Hello,

We sell light show fleets to event companies and drone show schools. We need a new aircraft for them: a small quadcopter that flies as one coloured point in a night formation. We expect to build 2,000 a year.

Each aircraft should weigh 400 g ready to fly, hover for 21 minutes, and fly a 15-minute show with its light on. It must work in 12 m/s of wind, up to 1 km from the ground station, and keep its place in a pattern with 2 m between neighbours. The light needs any colour and a clean white, seen from below and from the side. A shower mustn't end the show.

Our crews handle hundreds of aircraft a night, on grass and tarmac. Ten have to go into one flight case, 430 by 360 mm inside and 850 mm deep, with propellers on. Nobody should have to plug a charging lead into each one. Our supplies give 24 V at up to 4 A, and one of them should charge five aircraft within two and a half hours. For service, our technicians use USB-C cables with plug bodies of 12.35 by 6.5 mm.

If the controller hangs, the motors must stop. Someone standing beside the aircraft must also be able to stop it by hand.

Please aim for a factory cost of 350 euros, with tooling paid back within two years. We mill, turn, laser-cut, bend, print and assemble electronics in house. Our suppliers mould plastics and rubber, cast, forge, stamp, extrude, sinter, die-cut, plate and anodise.

Regards,
Fleet products

# The design

**1. What the show asks of the rotors**

At 400 g each rotor would lift 1 N. My mass estimate is higher, so I size hover at 1.2 N a rotor: 4 × 1.2 = 4.8 N, or 490 g. Full thrust on a full pack is 3.2 N a rotor, 12.8 N in all, or 2.7 times the weight.

In 12 m/s of wind the side drag is about 0.5 × 1.2 × 12² × 0.251 × 0.0835 = 1.8 N, taking a drag coefficient of 1. That asks for about 21° of tilt and 5.1 N of thrust.

**2. The largest propeller that the flight case allows**

I take 6 inch propellers, 150 mm across, on axes 240 by 172 mm apart. Their discs sweep 390 by 322 mm.

- With 7 inch propellers and the same gaps, the width grows to 268 + 178 = 446 mm, which the case doesn't take.
- With 5 inch ones, hover power rises roughly with 6/5, from 57 to 68 W, and hover time falls to about 17 minutes.

A square pattern on the same 295 mm diagonal would sweep 359 mm each way, which leaves 1 mm of play in the 360 mm flight case, and its body ends would be only 48 mm wide. The wide pattern gives ends of 79 mm. The shells are scalloped at 80.5 mm about each axis, 5.5 mm outside the blade tips.

**3. Direct drive**

Each propeller is screwed to a bought 2303 outrunner of 2,300 rpm/V. At 4.15 mN m per ampere, hover takes 3.4 A × 4.15 = 14 mN m, against 20 rated. Full thrust takes the motor's 9 A peak, to which the driver limits the current. A reducer would add mass and wear for nothing. Two 683 ball bearings carry each shaft.

**4. Energy against mass**

Two 18650 cells in series hold 7.2 V × 3 Ah = 21.6 Wh and weigh 92 g. Using 90 % of that, hover lasts 21.6 × 0.9 / 57 h, about 20 minutes. Two 21700 cells would fly longer, but they add roughly 50 g to an aircraft that is already over its mass.

**5. Landing, packing and charging in one shape**

Legs would stand in the light and keep the aircraft from nesting. So the aircraft lands on the flat floor of its clear belly dome, and that floor nests between two ridges on the next aircraft's deck. Each aircraft adds 75 mm, and ten stand 9 × 75 + 83.5 = 759 mm high.

The stack also carries the charging current. Four spring pins rise 3.5 mm from the deck at (±40, ±9) and meet contacts in the dome above. A nested dome presses them in by 1.5 mm of their 4 mm stroke, so they never bottom out. Oval funnels, 11 by 5 mm, lead them in. Diagonal pins share a polarity, so an aircraft may be set down either way round.

Each aircraft has its own 2 A charger. Five take 5 × 2 A × 8.3 V = 83 W of the supply's 96 W, before the chargers' own losses.

With 4 A through the stack, each side of the lowest aircraft carries 2 A, but a dirty contact can send all 4 A through one side. A two-way plug is rated for only 2 A. So each side has a six-way plug, whose three contacts to a pole are rated 3 × 2 = 6 A with 24 AWG leads. Three thinner leads, of 28 AWG, run to them from each dome contact and carry up to 4 / 3 = 1.3 A each, so the plug's heat is to be tested. The spring pins are rated 5 A.

**6. Light below, radio above**

The lamp is a 74 mm board with red, green, blue and white emitters, facing down through the dome. Under the deck it would be shaded by the pack and the boards. The satellite antenna lies under the rear deck, where only polycarbonate covers it, and it receives two bands to hold the formation. For the 1 km range a 915 MHz radio backs up the WiFi, and both have film antennas on the plastic battery guide.

The lamp sheds about 5 W. A thermal pad and a 0.46 mm aluminium spreader pass most of this to the arms, which reach into the rotors' wash. I estimate 0.15 W/K by the arms and 0.08 W/K by the air in the shell, still to be tested.

**7. Stiff arms that also cool the lamp**

Arms moulded with the shell look cheap, but a solid polycarbonate arm of 12 by 3 mm would bend about 25 mm under 3.2 N. Carbon plate is stiff enough, but it conducts heat far worse than aluminium.

I use 7075-T6, milled to a trough and closed by a bonded skin. Its section has about 19 mm⁴, so 19 × 72,000 N/mm² gives 1.4 N m². The motor then rises about 1.2 mm at full thrust, over the 114.6 mm from the outer root bolt. Stress at the hollow's root end is 357 N mm × 1.56 / 19 = 29 MPa. The hollow saves about 5 g an arm.

Two bolts, 14 mm apart, hold each root between a centre plate and the heat spreader. Fences on the plate leave 0.04 mm a side over 18 mm, which holds the heading within 0.3°.

**8. No lead to the canopy**

The main board is 240.5 mm long. Its switch stands behind the front button and its USB-C socket behind the rear opening, so the canopy lifts off free. The board floats on eight silicone grommets, which keep rotor vibration from the gyro.

The drive board lies below it, over the arm roots. It carries the motor bridges, the charger, the main switch and the stacking pins. The main switch stays shut only while the processor pulses a 0.1 s timer, and the button clears that timer directly.

Three 1.6 mm leads lie flat on each arm and enter by a notch with a foam seal. They end in MR30 plugs. The pack uses an XT30.

**9. Where tooling pays**

At 2,000 a year, I expect moulds to pay for the shells and other shaped plastics. Progressive dies for 2,000 link strips and 4,000 terminal strips hardly would within two years, so flat metal is laser-cut.

*Making*
- Canopy and dome: moulded polycarbonate. The canopy's mould has slides for the vent and button hole, and for the port.
- Propellers and battery guide: moulded PA6-GF30. Pack case: moulded PC-ABS V0.
- Arms: milled and anodised. Arm skins: laser-cut and anodised.
- Centre plate: milled 6061-T6, since its fences stand 1.5 mm proud of a 1 mm plate.
- Heat spreader and ground plane: laser-cut 5052-H32. Cell strips: laser-cut steel, nickel-plated; the terminal strips are also bent.
- Stacking contacts: turned phosphor bronze, gold-plated. Button: moulded silicone.
- Arm seals and thermal pad: die-cut. Four boards: FR4.
- Bought: motors, cells, spring pins, connectors, antennas, WiFi module, grommets, inserts and screws.

*Assembly*
1. Press the contacts, with their leads, into the dome.
2. Build the frame: nuts, arms with skins, spreader, lamp, motors, seals. Lower it into the dome and fit two screws from below.
3. Add spacers, drive board, main board and battery guide, and tighten four lock nuts.
4. Plug in the leads and screw on the satellite antenna.
5. Weld and close the pack, and latch it into the guide.
6. Fit inserts, vent mesh and button to the canopy. Lower it over the pins and fit ten screws from below.
7. Fit the propellers last, after checking the directions of spin.

For service, ten screws free the canopy, and two hooks then release the pack.

**10. Check against the brief**

- Mass, 400 g: missed, at about 490 g. The shells are a large part of it. About 90 g must come out, plus what the guards add: from the shells' walls, though how thin these can be and still fill in the mould and bear the stack has to be worked out, and from other parts too, since the walls weigh only about 100 g in all. If that isn't enough, what mass could you accept?
- Hover, 21 min: narrowly missed, at about 20 min before the guards are added. It needs an all-up mass of at most 480 g with them, and less if they cost thrust: 57 W × (480/490)^1.5 = 55 W, and 19.4 Wh / 55 W gives 21 min.
- Show, 15 min lit: met by calculation without guards. The lamp averages 40 % of 2.7 A, about 8 W, so 19.4 Wh / 65 W gives 18 min in still air. In 12 m/s of wind, 57 W × (5.1/4.8)^1.5 + 8 W = 70 W leaves about 16.5 min, from which the guards will take some. Whether 15 min are left has to be worked out with their mass and loss of thrust.
- Wind, 1 km range and 2 m spacing: to be tested.
- Colour, and visibility from below: to be tested.
- Visibility from the side: missed. The emitters face straight down and send almost no light level, and the dome is clear. A frosted dome wall or emitters that face outward have to be worked out.
- Shower: to be tested. The shells shed rain but aren't watertight, since air leaves by the open port.
- Grass and tarmac: to be tested, for the height of grass that the blades clear, as they turn only about 50 mm up, and for wear of the dome's clear floor.
- Flight case: met without guards, at 390 × 322 × 759 mm. The guards must fit in the 20 mm left at each side and the 19 mm at each end, and still let the aircraft nest.
- Charging without plugging in: missed until there is a base to feed the lowest aircraft. Its nest, its pins and its inlet for the supply have to be worked out. From aircraft to aircraft the stack carries the current. Five in 2.5 h: to be tested; I estimate 2 h. Heat in one side's plug at 4 A: to be tested.
- USB-C plug: to be tested. The opening is 12.6 by 6.7 mm at its narrowest, only about 0.1 mm clear a side, and the socket's board floats on rubber. If the plug binds, the opening must grow before the canopy's mould is ordered.
- Stopping by timer: to be tested.
- Stopping by hand: missed until the guards are worked out, since the hand has to pass the open front propellers. The button's circuit is to be tested.
- Cost and tooling payback: not costed. Both need suppliers' quotes, set against 350 euros and two years, before any mould is ordered. Laser-cut flat parts, stock cells and bought motors serve both.

I accept these weak spots, except where I name a change:
- Changing a pack means undoing ten screws, which suits a fleet that charges in the stack but not quick swaps.
- The propellers are open, and the button lies about 50 mm from the front discs. Radio is the normal way to stop. Each propeller needs a guard that keeps out a hand reaching for the button; its form, mass and loss of thrust have to be worked out.
- A broken arm means opening both shells and loosening the board stack.

The model below still lacks the guards, the charging base, light to the side and the savings in mass, in the shells and elsewhere. I won't release it without the first three, nor before it hovers for 21 min at 400 g or a mass that you accept, nor order shell moulds until the walls are settled.

design.py (build123d, millimetres) builds the pieces and their assembly, and ends with product, the parts list, where each made piece names the folder of its shop programs. Its other words: bodies: what moves as one, the first standing still; joins: how the copies of a body hold; joints: a tree, each at 0 in the pose drawn; stops: copies that meet at the end of a range; followers: pushed along until they touch; cables: drawn only; order: each copy with the way it comes from, and how far; show: about six seconds of the product at work; bends: pressed aside as the other moves; yearly: how many are made in a year; spec: the ratings, loads, sizes and flows of such a product; drives: what moves each axis; balances: it walks, flies, swims or balances. Part 1 of 2:

FILE: design.py
"""Light show quadcopter: two clear shells round a flat four-armed frame, four direct-drive rotors and an RGBW lamp.

The vented end is the front (-y). Aircraft nest on one another, dome in deck, and are charged in the stack.
The shells shed a shower but aren't watertight: air comes in by the vent and leaves by the open port.
"""
import math
from functools import cache

from build123d import *


# Rotors
ROTOR_X, ROTOR_Y = 120, 86
REACH = math.hypot(ROTOR_X, ROTOR_Y)
ARM_ANGLE = math.degrees(math.atan2(ROTOR_Y, ROTOR_X))
BLADE_ANGLES = {"front": 54, "rear": 52.5}
CORNERS = [("front left", -1, -1), ("front right", 1, -1), ("rear right", 1, 1), ("rear left", -1, 1)]

# Shells. Their plan is scalloped round the rotor discs; an inset is measured inward from that plan.
SCALLOP_R = 80.5
MIDDLE_R, END_R = REACH - SCALLOP_R, ROTOR_X - SCALLOP_R
WALL, DOME_WALL, DOME_FILLET, DRAFT = 1, 1.1, 0.5, 0.5
SEAM_Z, BEAD_Z, DECK_Z = 27, 31, 74.5
BEAD, CANOPY_LEAN, CANOPY_BOW_R = 0.6, 2.5, 320
# y, height over the deck, radius: the round shoulder rises into a stacking ridge at each end
CREST = [(0, 0, 16), (25, 0, 15), (40, 0, 10), (47, 0.6, 7), (54, 4, 3.6), (61, 7.8, 2.1), (70, 9, 1.8), (130, 9, 1.8)]
RIDGE_FLANK, RIDGE_FOOT_R = 7, 3
LAP_Z, LAP_INSET = 26, 1.25
FLOOR_INSET, FLOOR_R = 15, 5
SHELL_SCREW_INSET, WAIST_SCREW_ANGLE, END_SCREW_ANGLE = 5.6, 17.5, 35
CHANNEL_D, CHANNEL_CAP = 5, 1.5
BOSS_D, PILOT_D, TAPPING_HOLE_D, RIB_T = 4.4, 1.8, 2.4, 0.6
COLUMN_D, COLUMN_BORE_TOP, WEB_TOP, INSERT_D, INSERT_L = 4.8, 58, 42, 3, 3
KEY_ANGLE, KEY_INSET, KEY_T = 65, 2.5, 1
GATE_Y, GATE_DIMPLE_D, GATE_DIMPLE_H = 66, 2.2, 0.65
NOTCH_SIDE, NOTCH_ROOF = 0.4, 0.5  # room round an arm, which rises 0.25 there at full thrust
DOME_RIB_INSET, DOME_RIB_Y = 11, 82
VENT_D, VENT_Z, VENT_PITCH_X, VENT_PITCH_Z = 1.5, 63.7, 2.6, 3.1
VENT_COLUMNS = [8, 7, 8, 7, 8, 7, 6, 5, 4]  # holes in each column, from the middle outward
MEMBRANE_T, MEMBRANE_H, MEMBRANE_ANGLE = 0.2, 25, 86
BUTTON_D, BUTTON_HEAD_H, BUTTON_SEAT_D, BUTTON_ROOM = 4.8, 1, 6.4, 1.4
BUTTON_HOLE_D, BUTTON_FLANGE_D, BUTTON_SKIRT_T, BUTTON_PRELOAD = 3.1, 3.7, 0.55, 0.1
PIP_D, PIP_L, SWITCH_TRAVEL, SWITCH_REACH = 1, 0.6, 0.3, 3.85  # the reach is from the switch's pins to its tip
PORT_BOSS, PORT_FACE_Y = (17, 9.4), 126.5
PORT_OPENING = (12.6, 6.7)  # takes a USB-C plug body of 12.35 x 6.5

# Stacking contacts. A dome centres itself in the ridges 0.5 above the deck, and presses each pin in by 1.5.
# The pins have 4 of stroke, so that they never carry a dome that is set down askew; funnels lead them to its contacts.
STACK_X, STACK_Y = 40, 9
PIN_D, PLUNGER_D, PIN_RISE = 2, 1.5, 3.5
PIN_BOSS_D, PIN_BOSS_H, PIN_SEAL_CORD, PIN_SEAL_BORE, PIN_SEAL_Z = 6, 4, 1, 3.6, DECK_Z - 2.9
FUNNEL_W, FUNNEL_L = 5, 11
CONTACT_D, CONTACT_HEAD_D, CONTACT_HEAD_H, CONTACT_L, CONTACT_Z = 2.4, 3.4, 0.8, 7, 1.5
CONTACT_LEAD, CONTACT_EDGE, CUP_D, CUP_DEPTH = 0.3, 0.2, 1.1, 2.5
TOWER_D, TOWER_TOP, TOWER_PLUG = 5.2, 22, 5.5

# Frame
ARM_Z, ARM_T, ARM_W, ARM_EDGE = 29.5, 3, 12, 0.4
ARM_TOP = ARM_Z + ARM_T
SKIN_T, SKIN_BOND, SKIN_END, ARM_FLOOR, ARM_SIDE, HOLLOW_FROM, HOLLOW_END, HOLLOW_R = 0.46, 0.04, 13, 0.5, 1, 36, 16, 3.5
SHANK_T, SKIN_EDGE = ARM_T - SKIN_T - SKIN_BOND, 0.2
PAD_R, PAD_BLEND_R, TIP_AT, TIP_R, RELIEF_D = 11, 6, 14.8, 3.5, 6.5
TIP_WINDOW, TIP_WINDOW_R = [(8, -4.6), (16.2, 0), (8, 4.6)], 1
ARM_ROOT, INNER_BOLT, OUTER_BOLT, BOLT_HOLE_D = 15.5, 19, 33, 2.7
ROOT_SLOT, ROOT_SLOT_Y, RECESS_D, RECESS_DEPTH = (8, 3.2), 3.4, 8, 2
PLATE_T, PLATE_RIM, PLATE_RING, PLATE_CORNER_R, FORK_W, NUT_HOLE_D, NUT_H = 1, 4.5, (15, 22), 2, 5, 4.2, 1.5
FENCE_T, FENCE_H, FENCE_FROM, FENCE_TO, FENCE_PLAY = 1.2, 1.5, 17, 35, 0.04
PLATE_TOP = ARM_TOP + PLATE_T
ARM_SCREW_L, ARM_WASHER_D, ARM_WASHER_T = 8, 5, 0.5
POST_X, POST_CAP = 44, 2
WIRE_D = 1.6
SEAL_T, SEAL_RIM, SEAL_FACE, SEAL_LEAN, SEAL_SKEW = 3, 3, 66.6, 4, 3  # it lies along the canopy's wall, which squeezes it by up to 1
SLEEVE_END = 22

# Motor, from the arm's top face
MOTOR_BOLTS, MOTOR_HOLE_D = 9, 3.2
BASE_R, BASE_H, TUBE_D, TUBE_TOP = 8.2, 3, 9, 12.4
BEARING, BEARING_LEVELS = (3, 7, 3), (1.6, 9.4)  # 683: bore, outside, width
STATOR_D, STATOR_Z, STATOR_H, TEETH, POLES = 23, 7.6, 3, 12, 14
STATOR_MIDDLE = STATOR_Z + STATOR_H / 2
TOOTH_W, FLUX_RING_T, FLUX_RING_H = 1.9, 1, 4
BELL_D, BELL_WALL, BELL_Z, BELL_RIM_Z, BELL_TOP = 28, 0.4, 6.2, 14.5, 17.5
BELL_HUB_D, BELL_HUB_Z, SPOKE_PAIRS = 12, 13, 8
MAGNET_T, MAGNET_H, MAGNET_GAP, SPIGOT_D = 0.9, 3.5, 2, 2
FLUX_RING_BORE = BELL_D - 2 * (BELL_WALL + FLUX_RING_T)

# Propeller, 6 inch
HUB_D, HUB_LOBE_D, HUB_H, HUB_BOLTS = 10, 6.2, 8, 7.5
BLADE_LAND = 0.3  # the width of the nose and of the trailing edge
# radius, leading edge y, trailing edge y, leading edge z, trailing edge z, thickness. The tip is as thick as the melt needs
BLADE = [(4, 2.4, -2.4, 4, 4, 3.4), (9, 5.2, -4.2, 6, 2.6, 2.2), (16, 8.4, -6.2, 7.3, 1.3, 1.5), (23, 9.2, -7.6, 7.5, 1, 1.3), (40, 7.4, -5.6, 6.8, 2.3, 1.15),
         (56, 5.4, -3.9, 6, 3.4, 1), (67, 4, -3, 5.5, 3.9, 1), (72, 1.2, -3, 4.5, 3.6, 1), (75, -1.2, -3.2, 3.3, 3.1, 1)]
BLADE_STATIONS = (4, 6.5, 9, 12, 16, 20, 24, 29, 34, 40, 46, 52, 58, 63, 67, 69.5, 72, 73.5, 75)

# Lamp
LAMP_D, LAMP_T, LAMP_SCREW_R, LAMP_HOLE_D, HEAD_ROOM_D = 74, 0.8, 26, 2.2, 6
SPREADER_T, SPREADER_HUB_R, THERMAL_PAD_T = 0.46, 22, 0.3
SPREADER_Z = ARM_Z - SPREADER_T
LAMP_Z = SPREADER_Z - THERMAL_PAD_T - LAMP_T
LAMP_THREAD_D, LAMP_SOCKET_Y = 2, 32

# Boards
SPACER_H, DRIVE_T, MAIN_T = 2.5, 1, 0.8
DRIVE_Z = PLATE_TOP + NUT_H + SPACER_H
DRIVE_TOP = DRIVE_Z + DRIVE_T
DRIVE_OUTLINE = [(56, 11), (50, 28.5), (39, 33), (24, 33), (22, 23)]  # one quarter
GROMMET_D, GROMMET_WAIST_D, GROMMET_FLANGE, GROMMET_SQUEEZE = 8, 6, 2.3, 0.3
MAIN_Z = DRIVE_TOP + GROMMET_FLANGE
MAIN_TOP = MAIN_Z + MAIN_T
MAIN_W, MAIN_EAR_R, MAIN_FRONT, MAIN_REAR, MAIN_NOSE_W = 30, 5.2, -119, 121.5, 16
END_POST_X, END_POST_Y, PEG_GRIP, PEG_LEAD = 17, 110, 0.15, 1.5
BUTTON_Z, SWITCH_TIP_Y = MAIN_TOP + 4, -120.8
PORT_Z, PORT_MOUTH_Y = MAIN_TOP + 1.65, 122.5

# Plugs and sockets: length, width, height, depth of the mouth, and how far the plug stands out
MR30, XT30 = (13.3, 5.3, 9, 5, 6), (10.2, 5.2, 10, 6, 7)
PH6, PH7, SH4, SH14 = (13.9, 4.5, 6, 4.5, 2), (15.9, 4.5, 6, 4.5, 2), (6, 2.9, 4.3, 3, 2), (16, 2.9, 4.3, 3, 2)
PH7_SIDE_ENTRY = (17.9, 5.5)
PLUG_GRIP = 0.04
MOTOR_SOCKET, MR30_PITCH, XT30_PITCH = (46, 21), 3.5, 5
POWER_SOCKET_X, CHARGE_SOCKET_X, LAMP_FEED_X, LINK_SOCKET_X = 52, 32, -52, -45  # the link's socket, over a dome screw, has no tails
MAIN_LINK_Y, GAUGE_SOCKET_Y = 47, -104
WIFI_Y, WIFI_MODULE = -71, (18, 14.3, 3.2)
WIFI_COAX, RADIO_COAX, GNSS_COAX = (5, WIFI_Y + 4.5), (12, -84), (-11.5, 58)

# Battery pack, about the middle of its cells
CELL_D, CELL_L, CELL_CAP, CELL_X, PACK_Y = 18.4, 65, 1.2, 9.3, 3  # 18650
CASE_WALL, CASE_ROOM_R, CASE_FRONT, CASE_REAR, CASE_LAP, SKIRT_T = 0.9, 9.4, -53, 33.1, 2, 1
CASE_R, CASE_FILLET = CASE_ROOM_R + CASE_WALL, CASE_WALL / 2
PACK_BOARD, PACK_BOARD_Y, PACK_BOARD_Z, PACK_BOARD_T = (34, 18.5), -43.25, 2.5, 1
PACK_PEG_X, PACK_PEG_Y, PACK_PEG_D = 13.5, -49, 1.6
STRIP_T, STRIP_W, STRIP_R, STRIP_DROP, STRIP_REACH = 0.3, 8, 0.3, 4, 6
BLOCK, BLOCK_Y, BLOCK_SCREW_X, BLOCK_SCREW_Y = (20, 17, 4), -53, 7, -58
BLADE_Y, BLADE_PITCH, BLADE_COUNT = -48.5, 2, 9
BEAD_D, BEAD_L, BEAD_Y, BEAD_LAND_Y = 2, 4, -20, -37
GUIDE_Z, GUIDE_T, GUIDE_RAIL, SADDLE_H = MAIN_TOP + GROMMET_FLANGE, 1.2, 17, 5
HOOK_W, HOOK_T, HOOK_BARB, HOOK_LEAN, HOOK_TAPER, HOOK_WINDOW, TAB_H = 10, 1, 0.7, 0.15, 3, 2, 22.5
GUARD_W, GUARD_H, GUARD_GAP = 14, 17, 2
BEAM_X, BEAM_T, BEAM_FRONT, BEAM_FRONT_H = 19.4, 0.9, -103, 7.5
FIN_STRAIGHT, FIN_H, FIN_LEAD, FIN_FOOT, FIN_PLAY = 15.5, 20.5, 2.2, 7, 0.2
BLOCK_BOSS_DROP = 1.4
CUSHION, PACK_LIFT = (16, 7, 0.8), 0.55  # foam holds the pack up against its hooks, and gives 0.3 more to let them catch
HOOK_X, HOOK_CATCH = CELL_X + CASE_R + SKIRT_T + 0.3, PACK_LIFT + CASE_R + SKIRT_T
GUIDE_TOP = GUIDE_Z + GUIDE_T
PACK_Z = GUIDE_TOP + PACK_LIFT + CASE_R

# Antennas
PATCH, PATCH_Y, GROUND, GROUND_T, MAST_H, MAST_PITCH, FEED_Y = (25, 25, 6), 72, (46, 36), 0.3, 9, 18, -4
GROUND_TOP = GUIDE_TOP + MAST_H + GROUND_T
WIFI_FILM, RADIO_FILM, FILM_Y = (34, 7, 0.2), (42, 7, 0.2), -81

UP, DOWN = (Align.CENTER, Align.CENTER, Align.MIN), (Align.CENTER, Align.CENTER, Align.MAX)


def sin(a):
    return math.sin(math.radians(a))


def cos(a):
    return math.cos(math.radians(a))


def tan(a):
    return math.tan(math.radians(a))


def four(x, y):
    return [(sx * x, sy * y) for _, sx, sy in CORNERS]


def on_arms(r):
    return four(r * cos(ARM_ANGLE), r * sin(ARM_ANGLE))


ARM_HEADINGS = [math.degrees(math.atan2(y, x)) for x, y in on_arms(1)]
FRAME_BOLTS = on_arms(INNER_BOLT) + on_arms(OUTER_BOLT)
FRAME_POSTS = [(-POST_X, 0), (POST_X, 0)]
BOARD_MOUNTS = on_arms(OUTER_BOLT) + four(END_POST_X, END_POST_Y)
LAMP_SCREWS = on_arms(LAMP_SCREW_R)
GROUND_SCREWS = four(BEAM_X, MAST_PITCH / 2)
MASTS = [(x, PATCH_Y + y) for x, y in GROUND_SCREWS]
GATES = [(0, -GATE_Y), (0, GATE_Y)]
KEY = Pos(0, ROTOR_Y) * Rot(0, 0, KEY_ANGLE)
VENT_HOLES = [(k * VENT_PITCH_X, VENT_Z + (i - (VENT_COLUMNS[abs(k)] - 1) / 2) * VENT_PITCH_Z)
              for k in range(1 - len(VENT_COLUMNS), len(VENT_COLUMNS)) for i in range(VENT_COLUMNS[abs(k)])]


def on_rim(inset):
    """The ten shell screws' places at an inset, each turned so that its x points out through the wall."""
    spots = [(MIDDLE_R - inset, 0, 0), (inset - MIDDLE_R, 0, 180)]
    for x, y, a in ((ROTOR_X - (SCALLOP_R + inset) * cos(WAIST_SCREW_ANGLE), ROTOR_Y - (SCALLOP_R + inset) * sin(WAIST_SCREW_ANGLE), WAIST_SCREW_ANGLE),
                    ((END_R - inset) * cos(END_SCREW_ANGLE), ROTOR_Y + (END_R - inset) * sin(END_SCREW_ANGLE), END_SCREW_ANGLE)):
        spots += [(x, y, a), (-x, y, 180 - a), (-x, -y, 180 + a), (x, -y, -a)]
    return [Location((x, y, 0), (0, 0, a)) for x, y, a in spots]


def drafted(d, z0, z1, draft=DRAFT):
    """A round boss or core pin: d across at z0, and growing toward z1."""
    return Solid.make_cone(d / 2, d / 2 + abs(z1 - z0) * tan(draft), abs(z1 - z0), Plane((0, 0, z0), z_dir=(0, 0, z1 - z0)))


def rib(x0, x1, width, z0, z1):
    """A drafted rib along x: its tip is at z0 and its root at z1."""
    with BuildPart() as part:
        with BuildSketch(Plane.XY.offset(z0)):
            with Locations(((x0 + x1) / 2, 0)):
                Rectangle(abs(x1 - x0), width)
        extrude(amount=z1 - z0, taper=-DRAFT)
    return part.part


def between(rows, x):
    """The row at x, on smooth curves that pass through the given rows and don't overshoot them."""
    def rate(i, c):
        return (rows[i + 1][c] - rows[i][c]) / (rows[i + 1][0] - rows[i][0])

    def slope(i, c):
        p, q = rate(max(i - 1, 0), c), rate(min(i, len(rows) - 2), c)
        return 2 * p * q / (p + q) if p * q > 0 else 0

    k = max(i for i in range(len(rows) - 1) if i == 0 or rows[i][0] <= x)
    h = rows[k + 1][0] - rows[k][0]
    t = (x - rows[k][0]) / h
    return [(1 + 2 * t) * (1 - t) ** 2 * rows[k][c] + t * (1 - t) ** 2 * h * slope(k, c) + t * t * (3 - 2 * t) * rows[k + 1][c] + t * t * (t - 1) * h * slope(k + 1, c)
            for c in range(1, len(rows[0]))]


# Shells

def plan():
    """Points round the shells' plan, each with its inward direction."""
    quarter = [(MIDDLE_R * cos(a), MIDDLE_R * sin(a), -cos(a), -sin(a)) for a in (ARM_ANGLE * k / 5 for k in range(5))]
    quarter += [(ROTOR_X - SCALLOP_R * cos(a), ROTOR_Y - SCALLOP_R * sin(a), -cos(a), -sin(a)) for a in (ARM_ANGLE * k / 9 for k in range(9, 0, -1))]
    quarter += [(END_R * cos(a), ROTOR_Y + END_R * sin(a), -cos(a), -sin(a)) for a in (90 * k / 9 for k in range(10))]
    half = quarter + [(-x, y, -u, v) for x, y, u, v in quarter[-2::-1]]
    whole = half + [(x, -y, u, -v) for x, y, u, v in half[-2:0:-1]]
    return whole[2:] + whole[:2]


def hull(profile):
    """A solid lofted round the plan. profile(y) gives its side as bands of (inset, z) points, from the bottom up."""
    spots, run = plan(), [0]
    for a, b in zip(spots, spots[1:] + spots[:1]):
        run.append(run[-1] + math.dist(a[:2], b[:2]))
    sides = [profile(abs(y)) for _, y, _, _ in spots]

    def ring(band, k):
        points = [Vector(x + u * side[band][k][0], y + v * side[band][k][0], side[band][k][1]) for (x, y, u, v), side in zip(spots, sides)]
        return Wire([Edge.make_spline(points, periodic=True, parameters=run)])

    bands = [[ring(band, k) for k in range(len(points))] for band, points in enumerate(sides[0])]
    faces = [face for rings in bands for face in Shell.make_loft(rings).faces()]
    return Solid(Shell([Face(bands[0][0]), *faces, Face(bands[-1][-1])])).fix()


def wall_inset(z):
    return BEAD + (z - BEAD_Z) * tan(CANOPY_LEAN) + (z - BEAD_Z) ** 2 / (2 * CANOPY_BOW_R)


def end_wall_y(z, depth=0):
    return ROTOR_Y + END_R - wall_inset(z) - depth


@cache
def canopy_hull(depth=0, below=0):
    """The canopy as a solid, or what lies depth inside its skin."""
    def profile(y):
        rise, r = between(CREST, y)
        both, centre_z = r + RIDGE_FOOT_R, DECK_Z + rise - r
        flank = math.degrees(math.asin((rise - both) / math.hypot(both, RIDGE_FLANK)) + math.atan2(both, RIDGE_FLANK))
        lean = CANOPY_LEAN + math.degrees((centre_z - BEAD_Z) / CANOPY_BOW_R)
        centre = wall_inset(centre_z + r * sin(lean)) + r * cos(lean)
        crest = [(centre - (r - depth) * cos(a), centre_z + (r - depth) * sin(a)) for a in (lean + (90 + flank - lean) * k / 6 for k in range(7))]
        toe, toe_r = centre + both * sin(flank) + RIDGE_FLANK * cos(flank), RIDGE_FOOT_R + depth
        foot = [(toe - toe_r * sin(flank * (1 - k / 3)) + 0.3 * k, DECK_Z + RIDGE_FOOT_R - toe_r * cos(flank * (1 - k / 3))) for k in range(4)]
        bead = [(depth + BEAD * share, BEAD_Z - drop) for share, drop in ((0.1, 1.4), (0.25, 0.9), (0.55, 0.4), (1, 0))]
        wall = [(wall_inset(z) + depth, z) for z in (BEAD_Z + (crest[0][1] - BEAD_Z) * k / 3 for k in (1, 2))]
        return [[(depth, SEAM_Z - below), bead[0]], bead, [bead[-1], *wall, crest[0]], crest, [crest[-1], foot[0]], foot]
    return hull(profile)


@cache
def dome_hull(depth=0, above=0):
    """The dome as a solid, or what lies depth inside its skin."""
    lean = math.degrees(math.atan2(FLOOR_INSET - LAP_INSET, LAP_Z))
    flat = FLOOR_INSET + FLOOR_R * tan((90 - lean) / 2)
    corner = [(flat - (FLOOR_R - depth) * sin(a), FLOOR_R - (FLOOR_R - depth) * cos(a)) for a in ((90 - lean) * k / 4 for k in range(5))]
    knee = (LAP_INSET + depth, LAP_Z + depth * tan(lean / 2))
    return hull(lambda y: [corner, [corner[-1], knee], [knee, (LAP_INSET + depth - 0.05, ARM_Z + above)]])


def screw_column():
    """A shell screw's column, cored as deep as its pin can stand. A web ties it to the canopy's wall below, and it merges with the wall above."""
    top = DECK_Z + 12
    with BuildPart() as column:
        add(drafted(COLUMN_D, SEAM_Z, top))
        add(rib(1.5, 7, RIB_T, BEAD_Z + 0.5, WEB_TOP + 1))
        add(rib(0.5, 7, COLUMN_D - 0.8, WEB_TOP, top))
        with Locations((0, 0, SEAM_Z)):
            Cylinder(INSERT_D / 2, INSERT_L, align=UP, mode=Mode.SUBTRACT)
        add(drafted(INSERT_D - 2 * (COLUMN_BORE_TOP - SEAM_Z - INSERT_L) * tan(DRAFT), COLUMN_BORE_TOP, SEAM_Z + INSERT_L), mode=Mode.SUBTRACT)
    return column.part


@cache
def canopy_room():
    """What the core forms inside the canopy."""
    mouth = DECK_Z - WALL - PIN_BOSS_H
    with BuildPart() as pin_boss:  # a funnel leads the pin's seal into its bore
        add(drafted(PIN_BOSS_D, mouth, DECK_Z - WALL / 2))
        with Locations((0, 0, mouth)):
            Cylinder(PIN_SEAL_BORE / 2, PIN_BOSS_H - 0.2, align=UP, mode=Mode.SUBTRACT)
            Cone(PIN_BOSS_D / 2 - 0.5, PIN_SEAL_BORE / 2, 1.2, align=UP, mode=Mode.SUBTRACT)
    column = screw_column()
    with BuildPart() as room:
        add(canopy_hull(WALL, 1))
        with Locations(*on_rim(SHELL_SCREW_INSET)):
            add(column, mode=Mode.SUBTRACT)
        with Locations(*four(STACK_X, STACK_Y)):
            add(pin_boss.part, mode=Mode.SUBTRACT)
        with Locations(*[(x, y, DECK_Z - WALL - GATE_DIMPLE_H) for x, y in GATES]):  # the wall keeps its thickness under each dimple
            Cone(0.5, GATE_DIMPLE_D + 0.5, 2 * GATE_DIMPLE_H, align=UP, mode=Mode.SUBTRACT)
        with Locations(KEY):  # the wrong way round, this rib stands on the dome's lip
            add(rib(END_R - KEY_INSET, END_R, KEY_T, SEAM_Z + 0.3, COLUMN_BORE_TOP), mode=Mode.SUBTRACT)
    return room.part


BUTTON_FACE_Y, BUTTON_SEAT_Y = -end_wall_y(BUTTON_Z - BUTTON_SEAT_D / 2, -0.1), -end_wall_y(BUTTON_Z + BUTTON_FLANGE_D / 2, WALL)


@cache
def canopy_outside():
    with BuildPart() as outside:
        add(canopy_hull())
        with BuildSketch(Plane((0, PORT_FACE_Y, PORT_Z), x_dir=(1, 0, 0), z_dir=(0, -1, 0))):
            RectangleRounded(*PORT_BOSS, 3.5)
        extrude(amount=6, taper=-3)
        with BuildSketch(Plane((0, BUTTON_FACE_Y, BUTTON_Z), x_dir=(1, 0, 0), z_dir=(0, 1, 0))):
            Circle(BUTTON_SEAT_D / 2)
        extrude(amount=2, taper=-10)
        with Locations(*[(x, y, DECK_Z - GATE_DIMPLE_H) for x, y in GATES]):
            Cone(0.1, GATE_DIMPLE_D, 2 * GATE_DIMPLE_H, align=UP, mode=Mode.SUBTRACT)
    return outside.part


@cache
def rim_openings():
    """The notches for the arms and their leads, and the holes for the stacking pins."""
    half, roof, leads = ARM_W / 2 + NOTCH_SIDE, ARM_TOP + NOTCH_ROOF, 1.5 * WIRE_D + NOTCH_SIDE
    side = [(half + 0.4, SEAM_Z - 1), (half, roof), (leads + 0.2, roof), (leads, roof + WIRE_D)]
    with BuildPart() as notch:
        with BuildSketch(Plane.YZ.offset(MIDDLE_R - 5)):
            Polygon(*side, *[(-y, z) for y, z in side[::-1]], align=None)
        extrude(amount=8)
    with BuildPart() as openings:
        with Locations(*[Rot(0, 0, a) for a in ARM_HEADINGS]):
            add(notch.part)
        with Locations(*[(x, y, DECK_Z) for x, y in four(STACK_X, STACK_Y)]):
            Cylinder(PIN_D / 2 + 0.15, 2 * WALL + 1)
    return openings.part


@cache
def front_openings():
    with BuildPart() as pins:
        with BuildSketch(Plane.XZ.offset(ROTOR_Y + END_R + 1)):
            with Locations(*VENT_HOLES):
                Circle(VENT_D / 2)
            with Locations((0, BUTTON_Z)):
                Circle(BUTTON_HOLE_D / 2)
        extrude(amount=-20)
        add(inside_front_wall(), mode=Mode.SUBTRACT)
    return pins.part


def front_wall_band(depth0, depth1, z0, z1, angle):
    """A band that follows the canopy's front wall, between two depths under its skin."""
    levels, start = (z0, (z0 + z1) / 2, z1), -90 - angle / 2
    with BuildPart() as band:
        with BuildSketch(Plane((0, -ROTOR_Y, 0), x_dir=(cos(start), sin(start), 0), z_dir=(sin(start), -cos(start), 0))):
            with BuildLine():
                outer, inner = ([(END_R - wall_inset(z) - depth, z) for z in levels] for depth in (depth0, depth1))
                ThreePointArc(*outer)
                ThreePointArc(*inner)
                Line(outer[0], inner[0])
                Line(outer[-1], inner[-1])
            make_face()
        revolve(axis=Axis((0, -ROTOR_Y, 0), (0, 0, 1)), revolution_arc=angle)
    return band.part


def inside_front_wall():
    return front_wall_band(WALL + 0.5, 24, BEAD_Z + 5, DECK_Z + 3, 120)


@cache
def port_opening():
    with BuildPart() as opening:
        with BuildSketch(Plane((0, PORT_FACE_Y - 6, PORT_Z), x_dir=(1, 0, 0), z_dir=(0, 1, 0))):
            RectangleRounded(*PORT_OPENING, 2.4)
        extrude(amount=7, taper=-DRAFT)
    return opening.part


@cache
def make_canopy():
    outside, cuts = canopy_outside(), (canopy_room(), rim_openings(), front_openings(), port_opening())
    with BuildPart() as canopy:
        add(outside)
        for cut in cuts:
            add(cut, mode=Mode.SUBTRACT)
    return canopy.part


@cache
def funnel(depth):
    """The oval hollow round a contact in the dome's floor, or what lies depth inside its skin."""
    with BuildPart() as part:
        for z, width, length in ((-0.1, FUNNEL_W, FUNNEL_L), (CONTACT_Z + 0.1, CONTACT_HEAD_D - 0.2, CONTACT_HEAD_D)):
            with BuildSketch(Plane.XY.offset(z + depth)):
                Ellipse(length / 2 + depth, width / 2 + depth, rotation=90)
        loft()
    return part.part


@cache
def dome_outside():
    """The dome's outside, with the channels that its screws and contacts lie in."""
    seat, post_seat = SEAM_Z - CHANNEL_CAP, ARM_TOP - POST_CAP
    with BuildPart() as outside:
        add(dome_hull())
        with Locations(*on_rim(SHELL_SCREW_INSET)):
            add(drafted(CHANNEL_D, seat, -1), mode=Mode.SUBTRACT)
        with Locations(*FRAME_POSTS):
            add(drafted(CHANNEL_D + 0.4, post_seat, -1), mode=Mode.SUBTRACT)
        with Locations(*four(STACK_X, STACK_Y)):
            add(drafted(CONTACT_HEAD_D + 0.2, CONTACT_Z + CONTACT_HEAD_H, -1, 3), mode=Mode.SUBTRACT)
            add(funnel(0), mode=Mode.SUBTRACT)
    return outside.part


@cache
def dome_fittings():
    """The bosses, ribs, towers and posts that stand in the dome, with the towers' bores."""
    floor, seat, post_seat = WALL / 2, SEAM_Z - CHANNEL_CAP, ARM_TOP - POST_CAP
    with BuildPart() as boss:
        add(drafted(CHANNEL_D + 2 * WALL, SEAM_Z, floor))
        add(rib(1.2, 5, 4.6, SEAM_Z - 0.3, floor))
    with BuildPart() as post:
        add(drafted(CHANNEL_D + 0.4 + 2 * WALL, ARM_TOP, floor))
        with Locations((0, 0, DOME_WALL)):
            Cylinder(CHANNEL_D / 2 + 2 * WALL + DOME_FILLET, DOME_WALL - floor, align=DOWN)
        fillet(post.edges(Select.NEW).group_by(Axis.Z)[-1], DOME_FILLET)
    with BuildPart() as tower:
        add(drafted(TOWER_D, TOWER_TOP, floor))
        add(funnel(WALL))
        add(drafted(CONTACT_D + 0.6, TOWER_PLUG, TOWER_TOP + 1), mode=Mode.SUBTRACT)
    with BuildPart() as end_rib:  # two of them, crossed, seat a grommet of the main board and grip it as a peg
        ledge, peg_r, tip = DRIVE_TOP - GROMMET_SQUEEZE, BOSS_D / 2 + PEG_GRIP, GUIDE_Z + GROMMET_SQUEEZE + PEG_LEAD
        side = [(GROMMET_D / 2 - 0.4, floor), (GROMMET_D / 2 - 0.8, ledge), (peg_r + 0.06, ledge), (peg_r, tip - PEG_LEAD), (peg_r - 0.9, tip)]
        with BuildSketch(Plane.XZ):
            Polygon(*side, *[(-x, z) for x, z in side[::-1]], align=None)
        extrude(amount=2 * WALL, both=True)
        add(rib(-GROMMET_D, GROMMET_D, RIB_T, tip + 0.5, 0), mode=Mode.INTERSECT)
    with BuildPart() as peg:
        with PolarLocations(0, 2, angular_range=180):
            add(end_rib.part)
        fillet([edge for edge in peg.edges() if edge.length > ledge and math.hypot(edge.center().X, edge.center().Y) < WALL], DOME_FILLET)
    with BuildPart() as fittings:
        with Locations(*on_rim(SHELL_SCREW_INSET)):
            add(boss.part)
        with Locations(*FRAME_POSTS):
            add(post.part)
        with Locations(*four(STACK_X, STACK_Y)):
            add(tower.part)
        with Locations(*four(END_POST_X, END_POST_Y)):
            add(peg.part)
        with Locations(*[Rot(0, 0, a) for a in ARM_HEADINGS]):
            add(rib(MIDDLE_R - DOME_RIB_INSET, MIDDLE_R, RIB_T, ARM_Z - 0.3, floor))
        with Locations(*[Location((0, y, 0), (0, 0, 0 if x > 0 else 180)) for x, y in four(1, DOME_RIB_Y)]):
            add(rib(END_R - DOME_RIB_INSET / 2, END_R, RIB_T, SEAM_Z, floor))
    return fittings.part


@cache
def dome_holes():
    with BuildPart() as holes:
        with Locations(*[place * Pos(0, 0, SEAM_Z) for place in on_rim(SHELL_SCREW_INSET)]):
            Cylinder(TAPPING_HOLE_D / 2, CHANNEL_CAP, align=DOWN)
        with Locations(*[(x, y, ARM_TOP) for x, y in FRAME_POSTS]):
            Cylinder(BOLT_HOLE_D / 2, POST_CAP, align=DOWN)
        with Locations(*[(x, y, CONTACT_Z + CONTACT_HEAD_H) for x, y in four(STACK_X, STACK_Y)]):
            Cylinder(CONTACT_D / 2 - 0.012, TOWER_PLUG - CONTACT_Z - CONTACT_HEAD_H, align=UP)
    return holes.part


@cache
def dome_room():
    """What the core forms inside and above the dome."""
    fittings = dome_fittings()
    with BuildPart() as room:
        add(dome_hull(DOME_WALL, GUIDE_Z - ARM_Z + 5))
        add(fittings, mode=Mode.SUBTRACT)
    return room.part


def key_notch():
    """The gap in the dome's lip for the canopy's key"""
    return KEY * rib(END_R - KEY_INSET - 0.5, END_R, KEY_T + 0.6, SEAM_Z, ARM_Z + 1)


@cache
def make_dome():
    outside, fittings, room, holes = dome_outside(), dome_fittings(), dome_room(), dome_holes()
    with BuildPart() as posts:
        add(fittings)
        split(bisect_by=Plane.XY.offset(ARM_Z))
        with Locations(*FRAME_POSTS):
            add(drafted(CHANNEL_D + 0.4, ARM_TOP - POST_CAP, -1), mode=Mode.SUBTRACT)
    with BuildPart() as dome:
        add(outside)
        add(room, mode=Mode.SUBTRACT)
        add(posts.part)
        add(holes, mode=Mode.SUBTRACT)
        add(key_notch(), mode=Mode.SUBTRACT)
    return dome.part


def make_vent_membrane():
    return front_wall_band(WALL + 0.03, WALL + 0.03 + MEMBRANE_T, VENT_Z - MEMBRANE_H / 2, VENT_Z + MEMBRANE_H / 2, MEMBRANE_ANGLE)


def make_button():
    """Along z, outward from the switch. Its cone is buttoned through the wall, and its soft pip takes up 0.4 of misplacement.
    Its skirt presses on the canopy: it seals the hole, holds the button square and out, and adds about 2 N to the switch's 2.6."""
    flange, seat = SWITCH_TIP_Y - BUTTON_SEAT_Y, SWITCH_TIP_Y - BUTTON_FACE_Y
    head, lip, stem_r, r = seat + BUTTON_ROOM, seat - BUTTON_PRELOAD, BUTTON_HOLE_D / 2 - 0.1, BUTTON_D / 2
    with BuildPart() as button:
        with BuildSketch(Plane.XZ):
            Polygon((0, 0), (PIP_D / 2 - 0.1, 0), (PIP_D / 2, PIP_L), (BUTTON_FLANGE_D / 2, flange - 0.3), (BUTTON_FLANGE_D / 2, flange), (stem_r, flange), (stem_r, head),
                    (r - BUTTON_SKIRT_T, head), (r, lip), (r + BUTTON_SKIRT_T, lip), (r, head), (r, head + BUTTON_HEAD_H), (0, head + BUTTON_HEAD_H), align=None)
        revolve(axis=Axis.Z)
        fillet(button.edges().filter_by(GeomType.CIRCLE).sort_by(Axis.Z)[-1], 0.5)
    return button.part


def make_stacking_contact():
    """A plain pad for the spring pin below it; its shank is knurled where it sits in the dome."""
    with BuildPart() as contact:
        Cylinder(CONTACT_HEAD_D / 2, CONTACT_HEAD_H, align=UP)
        Cylinder(CONTACT_D / 2, CONTACT_L, align=UP)
        chamfer(contact.edges().sort_by(Axis.Z)[-1], CONTACT_LEAD)
        chamfer(contact.edges().sort_by(Axis.Z)[0], CONTACT_EDGE)
        with Locations((0, 0, CONTACT_L)):
            Cylinder(CUP_D / 2, CUP_DEPTH, align=DOWN, mode=Mode.SUBTRACT)
    return contact.part


def make_stacking_pin():
    """Spring pin, standing on the drive board at z = 0. Its barrel ends just over the deck, and two collars hold its seal."""
    with BuildPart() as pin:
        Cylinder(PIN_D / 2, DECK_Z + 0.3 - DRIVE_TOP, align=UP)
        chamfer(pin.edges().sort_by(Axis.Z)[-1], 0.2)
        Cylinder(PLUNGER_D / 2, DECK_Z + PIN_RISE - DRIVE_TOP, align=UP)
        fillet(pin.edges().sort_by(Axis.Z)[-1], 0.6)
        Cylinder(1.5, 1, align=UP)
        with Locations(*[(0, 0, PIN_SEAL_Z - DRIVE_TOP + way * 0.9 * PIN_SEAL_CORD) for way in (-1, 1)]):
            Cylinder(PIN_SEAL_BORE / 2 - 0.15, 0.4)
    return pin.part


def make_pin_seal():
    with BuildPart() as seal:
        Torus((PIN_D + PIN_SEAL_CORD) / 2, PIN_SEAL_CORD / 2)
    return seal.part


# Frame

def arm_outline():
    with BuildSketch() as outline:
        lean = math.degrees(math.acos((PAD_R - TIP_R) / TIP_AT))
        Circle(PAD_R)
        with Locations((TIP_AT, 0)):
            Circle(TIP_R)
        flank = [(PAD_R * cos(lean), PAD_R * sin(lean)), (TIP_AT + TIP_R * cos(lean), TIP_R * sin(lean))]
        Polygon(*[(x, -y) for x, y in flank], *flank[::-1], align=None)
        Rectangle(REACH - ARM_ROOT, ARM_W, align=(Align.MAX, Align.CENTER))
        fillet(outline.vertices().group_by(Axis.X)[1], PAD_BLEND_R)
        fillet(outline.vertices().group_by(Axis.X)[0], 3)
    return outline.sketch


def tip_window():
    with BuildSketch() as window:
        Polygon(*TIP_WINDOW, align=None)
        fillet(window.vertices(), TIP_WINDOW_R)
    return window.sketch


ROOT_BOLTS, ROOT_THREAD = [(INNER_BOLT - REACH, 0), (OUTER_BOLT - REACH, 0)], (LAMP_SCREW_R - REACH, 0)
ROOT_SLOTS = [(ROOT_THREAD[0], side * ROOT_SLOT_Y) for side in (-1, 1)]


def arm_hollow():
    with BuildSketch() as hollow:
        with Locations((-HOLLOW_END, 0)):
            RectangleRounded(REACH - HOLLOW_FROM - HOLLOW_END, ARM_W - 2 * ARM_SIDE, HOLLOW_R, align=(Align.MAX, Align.CENTER))
    return hollow.sketch


def make_arm():
    """About the motor's axis, with x pointing outward. With its skin it is a closed box of 1.4 N m2, which also leads the lamp's heat out into the rotor's wash."""
    outline, window, hollow = arm_outline(), tip_window(), arm_hollow()
    with BuildPart() as arm:
        extrude(outline, amount=ARM_T)
        chamfer(arm.edges().filter_by(Plane.XY), ARM_EDGE)
        with Locations((-SKIN_END, 0, SHANK_T)):
            Box(REACH, 2 * ARM_W, ARM_T, align=(Align.MAX, Align.CENTER, Align.MIN), mode=Mode.SUBTRACT)
        extrude(Pos(0, 0, ARM_FLOOR) * hollow, amount=ARM_T, mode=Mode.SUBTRACT)
        with BuildSketch(Plane.XY.offset(ARM_FLOOR)):
            with Locations(*ROOT_SLOTS):
                SlotOverall(*ROOT_SLOT)
        extrude(amount=ARM_T, mode=Mode.SUBTRACT)
        extrude(window, amount=ARM_T, mode=Mode.SUBTRACT)
        with Locations((0, 0, ARM_T)):
            CounterBoreHole(RELIEF_D / 2, RECESS_D / 2, RECESS_DEPTH)
        with GridLocations(MOTOR_BOLTS, MOTOR_BOLTS, 2, 2):
            Hole(MOTOR_HOLE_D / 2)
        with Locations(*ROOT_BOLTS):
            Hole(BOLT_HOLE_D / 2)
        with Locations(ROOT_THREAD):
            Hole(LAMP_THREAD_D / 2)
    return arm.part


def make_arm_skin():
    """Bonded onto the shank with epoxy, and clamped by the root bolts."""
    with BuildPart() as skin:
        with BuildSketch():
            with Locations((-SKIN_END - 0.2, 0)):
                Rectangle(REACH - ARM_ROOT - SKIN_END - 0.2 - ARM_EDGE, ARM_W - 2 * ARM_EDGE, align=(Align.MAX, Align.CENTER))
            fillet(vertices().group_by(Axis.X)[0], 3 - ARM_EDGE)
            fillet(vertices().group_by(Axis.X)[-1], 0.5)
        extrude(amount=SKIN_T)
        chamfer(skin.edges().group_by(Axis.Z)[-1], SKIN_EDGE)
        with Locations(*ROOT_BOLTS, ROOT_THREAD):
            Hole(BOLT_HOLE_D / 2)
    return skin.part


FENCE_Y = ARM_W / 2 + FENCE_PLAY + FENCE_T / 2


def plate_outline():
    """A ring through the inner bolts, a spoke over each arm root, and a fork out to each dome post."""
    with BuildSketch() as outline:
        Circle(PLATE_RING[1])
        with Locations(*[Rot(0, 0, a) for a in ARM_HEADINGS]):
            RectangleRounded(OUTER_BOLT + PLATE_RIM, 2 * FENCE_Y + FENCE_T + 0.4, PLATE_CORNER_R, align=(Align.MIN, Align.CENTER))
        Rectangle(2 * POST_X, FORK_W)
        with Locations(*FRAME_POSTS):
            Circle(PLATE_RIM)
        fillet([v for v in vertices() if abs(math.hypot(v.X, v.Y) - PLATE_RING[1]) < 0.01 or abs(abs(v.Y) - FORK_W / 2) < 0.01], PLATE_CORNER_R)
        Circle(PLATE_RING[0], mode=Mode.SUBTRACT)
    return outline.sketch


def fences():
    """Two beside each arm's root, which hold its heading within 0.3 degrees."""
    with BuildSketch() as sketch:
        with Locations(*[Rot(0, 0, a) * Pos((FENCE_FROM + FENCE_TO) / 2, side * FENCE_Y) for a in ARM_HEADINGS for side in (-1, 1)]):
            SlotOverall(FENCE_TO - FENCE_FROM, FENCE_T)
    return sketch.sketch


def make_centre_plate():
    outline, rails = plate_outline(), fences()
    with BuildPart() as plate:
        extrude(outline, amount=PLATE_T)
        extrude(rails, amount=-FENCE_H)
        with Locations(*FRAME_BOLTS, *FRAME_POSTS):
            Hole(NUT_HOLE_D / 2)
    return plate.part


def make_arm_seal():
    """A foam saddle over an arm and its leads, just inside the canopy's wall"""
    with BuildPart() as seal:
        with BuildSketch():
            Rectangle(ARM_W + 2 * SEAL_RIM, ARM_T + WIRE_D + 0.1 + SEAL_RIM, align=(Align.CENTER, Align.MIN))
            fillet(vertices().group_by(Axis.Y)[-1], 2)
            Rectangle(ARM_W, ARM_T, align=(Align.CENTER, Align.MIN), mode=Mode.SUBTRACT)
            Rectangle(3 * WIRE_D + 0.2, ARM_T + WIRE_D + 0.1, align=(Align.CENTER, Align.MIN), mode=Mode.SUBTRACT)
        extrude(amount=SEAL_T)
    return seal.part


# Motor: one bought unit, drawn in its parts

def make_motor_base():
    with BuildPart() as base:
        with BuildSketch():
            Circle(BASE_R - 1.2)
            with PolarLocations(0, 2, start_angle=45, angular_range=180):
                SlotCenterToCenter(MOTOR_BOLTS * math.sqrt(2), 5)
            with Locations((-BASE_R + 1, 0)):
                Rectangle(3, 6.4)
        extrude(amount=BASE_H)
        Cylinder(TUBE_D / 2, TUBE_TOP, align=UP)
        Hole(BEARING[1] / 2 - 0.5)
        Cylinder(BEARING[1] / 2, BEARING_LEVELS[0] + BEARING[2], align=UP, mode=Mode.SUBTRACT)
        with Locations((0, 0, BEARING_LEVELS[1])):
            Cylinder(BEARING[1] / 2, BEARING[2], align=UP, mode=Mode.SUBTRACT)
        with GridLocations(MOTOR_BOLTS, MOTOR_BOLTS, 2, 2):
            Hole(1.5)
    return base.part


def make_lead_sleeve():
    with BuildPart() as sleeve:
        with BuildSketch(Plane.YZ.offset(-SLEEVE_END)):
            with Locations((0, WIRE_D / 2 + 0.3)):
                RectangleRounded(3 * WIRE_D + 1.6, WIRE_D + 0.6, 0.6)
                SlotOverall(3 * WIRE_D + 0.6, WIRE_D + 0.2, mode=Mode.SUBTRACT)
        extrude(amount=SLEEVE_END - BASE_R - 0.5)
    return sleeve.part


def make_stator_core():
    with BuildPart() as core:
        with BuildSketch(Plane.XY.offset(STATOR_Z)):
            Circle(STATOR_D / 2)
            Circle(STATOR_D / 2 - 0.7, mode=Mode.SUBTRACT)
            with PolarLocations(STATOR_D / 2, TEETH, start_angle=180 / TEETH):
                Rectangle(3, 1.4, mode=Mode.SUBTRACT)
            with PolarLocations(STATOR_D / 2 - 3.5, TEETH):
                Rectangle(6.2, TOOTH_W)
            Circle(TUBE_D / 2 + 1.4)
            Circle(TUBE_D / 2, mode=Mode.SUBTRACT)
        extrude(amount=STATOR_H)
    return core.part


def make_stator_winding():
    """Twelve coils of ten turns in star, each drawn as four bands that thicken outward, and their links."""
    with BuildPart() as coil:
        for k in range(4):
            with BuildSketch(Plane.YZ.offset(6 + 1.1 * k)):
                with Locations((0, STATOR_MIDDLE)):
                    RectangleRounded(TOOTH_W + 1.2 + 0.5 * k, STATOR_H + 2.2 + 0.3 * k, 1.2)
                    Rectangle(TOOTH_W, STATOR_H, mode=Mode.SUBTRACT)
            extrude(amount=1.1)
    with BuildPart() as winding:
        with PolarLocations(0, TEETH):
            add(coil.part)
        with BuildSketch(Plane.XY.offset(STATOR_Z - 1.4)):
            Circle(6.9)
            Circle(5.6, mode=Mode.SUBTRACT)
        extrude(amount=1)
    return winding.part


def ring(bore, outside, height):
    with BuildPart() as part:
        Cylinder(outside / 2, height, align=UP)
        Hole(bore / 2)
    return part.part


def make_bearing_outer_ring():
    return ring(BEARING[0] + 1.4, BEARING[1], BEARING[2])


def make_bearing_inner_ring():
    return ring(BEARING[0], BEARING[0] + 1.3, BEARING[2])


def make_shaft_washer():
    return ring(BEARING[0], BEARING[0] + 1.3, BELL_HUB_Z - TUBE_TOP)


def make_shaft_clip():
    with BuildPart() as clip:
        Cylinder(2.6, 0.5, align=UP)
        Hole(1.15)
        Box(3, 1.9, 0.5, align=(Align.MIN, Align.CENTER, Align.MIN), mode=Mode.SUBTRACT)
    return clip.part


def make_motor_shaft():
    with BuildPart() as shaft:
        with Locations((0, 0, 0.2)):
            Cylinder(BEARING[0] / 2, BELL_TOP - 0.2, align=UP)
            Cylinder(SPIGOT_D / 2, BELL_TOP + 3.8, align=UP)
        chamfer(shaft.edges().sort_by(Axis.Z)[-1], 0.3)
        with Locations((0, 0, BEARING_LEVELS[0] - 0.5)):
            add(ring(2.3, BEARING[0] + 1, 0.5), mode=Mode.SUBTRACT)
    return shaft.part


def make_motor_bell():
    r, hub = BELL_D / 2, BELL_HUB_D / 2
    with BuildPart() as bell:
        with BuildSketch(Plane.XZ):
            Polygon((hub - 1, BELL_TOP - 1.8), (r - 2.6, BELL_TOP - 1.8), (r - 1.4, BELL_RIM_Z - 0.6), (r, BELL_RIM_Z - 0.6), (r, BELL_RIM_Z),
                    (r - 1.9, BELL_TOP - 0.7), (hub - 1, BELL_TOP - 0.7), align=None)
        revolve(axis=Axis.Z)
        with BuildSketch():
            with PolarLocations(r / 2 + 2, SPOKE_PAIRS, start_angle=180 / SPOKE_PAIRS):
                with GridLocations(0, 2, 1, 2):
                    Rectangle(r - 2, 1)
        extrude(amount=BELL_TOP, mode=Mode.INTERSECT)
        with Locations((0, 0, BELL_Z)):
            add(ring(BELL_D - 2 * BELL_WALL, BELL_D, BELL_RIM_Z - BELL_Z))
        with Locations((0, 0, BELL_HUB_Z)):
            Cylinder(hub, BELL_TOP - BELL_HUB_Z, align=UP)
        Hole(BEARING[0] / 2)
        with GridLocations(HUB_BOLTS, 0, 2, 1):
            Hole(1.5)
    return bell.part


def make_flux_ring():
    """Bonded into the bell, it closes the magnets' field behind them."""
    return ring(FLUX_RING_BORE, BELL_D - 2 * BELL_WALL, FLUX_RING_H)


def make_magnet_ring():
    """Fourteen magnets on their bond line."""
    r = FLUX_RING_BORE / 2
    with BuildPart() as magnets:
        with BuildSketch(Plane.XY.offset(STATOR_MIDDLE - MAGNET_H / 2)):
            Circle(r)
            Circle(r - MAGNET_T, mode=Mode.SUBTRACT)
            with PolarLocations(r - MAGNET_T, POLES):
                Rectangle(2 * MAGNET_T - 0.4, MAGNET_GAP, mode=Mode.SUBTRACT)
        extrude(amount=MAGNET_H)
    return magnets.part

# Propellers

def camber_line(r):
    """Points from leading to trailing edge at radius r, each with the blade's half thickness there."""
    lead, trail, lead_z, trail_z, thick = between(BLADE, r)
    camber = 0.14 * (lead - trail) * min(1, (r - BLADE[0][0]) / 10)
    return [(u, Vector(r, lead + (trail - lead) * u, lead_z + (trail_z - lead_z) * u + camber * u * (1 - u)), (BLADE_LAND + (thick - BLADE_LAND) * full) / 2)
            for u, full in ((0, 0), (0.05, 0.6), (0.15, 0.9), (0.3, 1), (0.6, 0.95), (0.9, 0.7), (1, 0))]


def blade_section(r):
    line = camber_line(r)
    back, face = ([p + Vector(0, 0, way * half) for _, p, half in line] for way in (1, -1))
    chord = [u for u, _, _ in line]
    return Wire([Edge.make_spline(back, parameters=chord), Edge.make_line(back[-1], face[-1]), Edge.make_spline(face, parameters=chord), Edge.make_line(face[0], back[0])])


@cache
def make_propeller_anticlockwise():
    blade = Solid.make_loft([blade_section(r) for r in BLADE_STATIONS])
    with BuildPart() as propeller:
        with BuildSketch(Plane.XY.offset(HUB_H / 2)):
            Circle(HUB_D / 2)
            SlotCenterToCenter(HUB_BOLTS, HUB_LOBE_D)
        extrude(amount=HUB_H / 2, both=True, taper=1)
        with PolarLocations(0, 2):
            add(blade)
        for face in (0, HUB_H):
            add(drafted(SPIGOT_D + 0.04, HUB_H / 2, face), mode=Mode.SUBTRACT)
            with GridLocations(HUB_BOLTS, 0, 2, 1):
                add(drafted(MOTOR_HOLE_D, HUB_H / 2, face), mode=Mode.SUBTRACT)
    return propeller.part


def make_propeller_clockwise():
    other_hand = make_propeller_anticlockwise()
    with BuildPart() as propeller:
        add(other_hand)
        mirror(about=Plane.XZ, mode=Mode.REPLACE)
    return propeller.part


# Lamp

def lamp_layer(thickness, bolt_d, screw_d, hub_r=LAMP_D / 2):
    """A layer of the lamp's sandwich: a hub, and spokes under the arms out to the lamp's rim. It has holes at the arm bolts and the lamp screws; those that would break out are notches."""
    with BuildPart() as layer:
        with BuildSketch():
            Circle(hub_r)
            if hub_r < LAMP_D / 2:
                with Locations(*[Rot(0, 0, a) for a in ARM_HEADINGS]):
                    RectangleRounded(LAMP_D / 2, ARM_W, 1, align=(Align.MIN, Align.CENTER))
                fillet([v for v in vertices() if abs(math.hypot(v.X, v.Y) - hub_r) < 0.01], PLATE_CORNER_R)
            with Locations(*FRAME_BOLTS):
                Circle(bolt_d / 2, mode=Mode.SUBTRACT)
            if OUTER_BOLT + bolt_d / 2 > LAMP_D / 2 - 2:
                with Locations(*[Rot(0, 0, a) * Pos(OUTER_BOLT, 0) for a in ARM_HEADINGS]):
                    Rectangle(bolt_d, bolt_d, align=(Align.MIN, Align.CENTER), mode=Mode.SUBTRACT)
            with Locations(*LAMP_SCREWS):
                Circle(screw_d / 2, mode=Mode.SUBTRACT)
        extrude(amount=thickness)
    return layer.part


def make_heat_spreader():
    """It passes the lamp's heat to the arms, and is the frame's lower plate, which ties their roots together."""
    return lamp_layer(SPREADER_T, BOLT_HOLE_D, BOLT_HOLE_D, SPREADER_HUB_R)


def make_thermal_pad():
    return lamp_layer(THERMAL_PAD_T, HEAD_ROOM_D, 3, SPREADER_HUB_R)


def make_led_board():
    """Its emitters are on top; it is fitted face down."""
    disc = lamp_layer(LAMP_T, HEAD_ROOM_D, LAMP_HOLE_D)
    with BuildPart() as board:
        add(disc)
        mirror(about=Plane.YZ, mode=Mode.REPLACE)
    return board.part


# Boards and their mounts

def make_drive_board():
    quarter = DRIVE_OUTLINE
    half = quarter + [(-x, y) for x, y in quarter[::-1]]
    with BuildPart() as board:
        with BuildSketch():
            Polygon(*half, *[(-x, -y) for x, y in half], align=None)
            fillet(vertices(), 3)
        extrude(amount=DRIVE_T)
        with Locations(*on_arms(OUTER_BOLT)):
            Hole(BOLT_HOLE_D / 2)
    return board.part


def make_main_board():
    with BuildPart() as board:
        with BuildSketch():
            Rectangle(MAIN_W, 2 * END_POST_Y)
            with Locations((0, (MAIN_FRONT + MAIN_REAR) / 2)):
                RectangleRounded(MAIN_NOSE_W, MAIN_REAR - MAIN_FRONT, 1.5)
            for x, y in BOARD_MOUNTS[1:3] + BOARD_MOUNTS[5:7]:
                with Locations((0, y)):
                    SlotCenterToCenter(2 * x, 2 * MAIN_EAR_R)
            fillet([v for v in vertices() if abs(abs(v.X) - MAIN_W / 2) < 0.01 or (abs(abs(v.X) - MAIN_NOSE_W / 2) < 0.01 and abs(abs(v.Y) - END_POST_Y - MAIN_EAR_R) < 0.01)], 1.5)
        extrude(amount=MAIN_T)
        with Locations(*BOARD_MOUNTS):
            Hole(GROMMET_WAIST_D / 2)
    return board.part


def make_board_spacer():
    return ring(BOLT_HOLE_D, 6, SPACER_H)


def make_grommet():
    """Drawn free; fitted, each flange is squeezed and the lower one stands on z = 0."""
    with BuildPart() as grommet:
        with Locations((0, 0, -GROMMET_SQUEEZE)):
            Cylinder(GROMMET_D / 2, 2 * (GROMMET_FLANGE + GROMMET_SQUEEZE) + MAIN_T, align=UP)
        fillet(grommet.edges().filter_by(GeomType.CIRCLE), 0.6)
        with Locations((0, 0, GROMMET_FLANGE)):
            add(ring(GROMMET_WAIST_D, GROMMET_D + 1, MAIN_T), mode=Mode.SUBTRACT)
        Hole(BOSS_D / 2)
    return grommet.part


# Connectors: each stands on z = 0, is long in x, and is keyed by one cut corner. Their solder tails, which end at z = 35 or higher, are left out

def keyed(length, width):
    with BuildSketch() as shape:
        Rectangle(length, width)
        chamfer(shape.vertices().group_by(Axis.X)[-1].sort_by(Axis.Y)[-1], width / 3)
    return shape.sketch


def socket(length, width, height, mouth, _, outside=None):
    pocket = Pos(0, 0, height) * keyed(length - 1.2, width - 1.2)
    with BuildPart() as part:
        Box(*(outside or (length, width)), height, align=UP)
        extrude(pocket, amount=-mouth, mode=Mode.SUBTRACT)
    return part.part


def plug(length, width, height, mouth, grip):
    nose = Pos(0, 0, height) * keyed(length - 1.2 + PLUG_GRIP, width - 1.2 + PLUG_GRIP)
    with BuildPart() as part:
        with Locations((0, 0, height)):
            Box(length, width, grip, align=UP)
        chamfer(part.edges().group_by(Axis.Z)[-1], 0.3)
        extrude(nose, amount=-mouth)
        chamfer(part.edges().group_by(Axis.Z)[0], 0.3)
    return part.part


def make_motor_socket():
    return socket(*MR30)


def make_motor_plug():
    return plug(*MR30)


def make_power_socket():
    return socket(*XT30)


def make_power_plug():
    return plug(*XT30)


def make_charge_socket():
    return socket(*PH6)


def make_charge_plug():
    return plug(*PH6)


def make_lamp_socket():
    return socket(*PH7)


def make_lamp_inlet():
    return socket(*PH7, PH7_SIDE_ENTRY)


def make_lamp_plug():
    return plug(*PH7)


def make_link_socket():
    return socket(*SH14)


def make_link_plug():
    return plug(*SH14)


def make_gauge_socket():
    return socket(*SH4)


def make_gauge_plug():
    return plug(*SH4)


def make_coax_socket():
    """U.FL"""
    with BuildPart() as part:
        Box(2.6, 2.6, 0.35, align=UP)
        Cylinder(1, 1.25, align=UP)
    return part.part


def make_coax_plug():
    """U.FL, with its lead along +x"""
    with BuildPart() as part:
        with Locations((0, 0, 0.35)):
            Cylinder(1.4, 2, align=UP)
            with Locations((2, 0, 1.3)):
                Box(4, 1.6, 1.4)
            Cylinder(1 - PLUG_GRIP / 2, 0.9, align=UP, mode=Mode.SUBTRACT)
    return part.part


def make_usb_socket():
    """USB-C receptacle: the mouth is 8.34 x 2.56 and lies at y = 0, facing +y."""
    with BuildPart() as part:
        with BuildSketch(Plane.XZ):
            with Locations((0, PORT_Z - MAIN_TOP)):
                RectangleRounded(8.94, 2 * (PORT_Z - MAIN_TOP), 1.3)
        extrude(amount=7.35)
        with BuildSketch(Plane.XZ):
            with Locations((0, PORT_Z - MAIN_TOP)):
                RectangleRounded(8.34, 2.56, 1.1)
                Rectangle(6.7, 0.7, mode=Mode.SUBTRACT)
        extrude(amount=6.2, mode=Mode.SUBTRACT)
    return part.part


def make_switch_body():
    """Right-angle tactile switch; the plunger's tip lies at y = 0, facing -y."""
    with BuildPart() as body:
        with Locations((0, 1.4, 0)):
            Box(7.1, 6, 7.3, align=(Align.CENTER, Align.MIN, Align.MIN))
        with BuildSketch(Plane.XZ):
            with Locations((0, BUTTON_Z - MAIN_TOP)):
                Circle(1.8)
        extrude(amount=-3 - SWITCH_TRAVEL, mode=Mode.SUBTRACT)
    return body.part


def make_switch_plunger():
    with BuildPart() as plunger:
        with BuildSketch(Plane.XZ):
            with Locations((0, BUTTON_Z - MAIN_TOP)):
                Circle(1.75)
        extrude(amount=-3)
    return plunger.part


def make_wifi_module():
    with BuildPart() as module:
        Box(*WIFI_MODULE[:2], 0.8, align=UP)
        Box(WIFI_MODULE[0] - 2.2, WIFI_MODULE[1] - 2, WIFI_MODULE[2], align=UP)
        with Locations((WIFI_COAX[0] + 2, WIFI_COAX[1] - WIFI_Y + 2, 0.8)):
            Box(9, 9, WIFI_MODULE[2], align=UP, mode=Mode.SUBTRACT)
    return module.part


# Antennas

def make_patch_antenna():
    with BuildPart() as patch:
        with BuildSketch():
            RectangleRounded(*PATCH[:2], 2)
        extrude(amount=PATCH[2] / 2)
        with BuildSketch():
            RectangleRounded(18, 18, 2)
        extrude(amount=PATCH[2])
    return patch.part


def make_ground_plane():
    with BuildPart() as plane:
        with BuildSketch():
            RectangleRounded(*GROUND, 6)
        extrude(amount=GROUND_T)
        with Locations(*GROUND_SCREWS):
            Hole(TAPPING_HOLE_D / 2)
        with Locations((0, FEED_Y)):
            Hole(2)  # for the feed
    return plane.part


def film(length, width, thickness):
    with BuildPart() as part:
        with BuildSketch():
            RectangleRounded(length, width, 1.5)
        extrude(amount=thickness)
    return part.part


def make_wifi_antenna():
    return film(*WIFI_FILM)


def make_radio_antenna():
    return film(*RADIO_FILM)
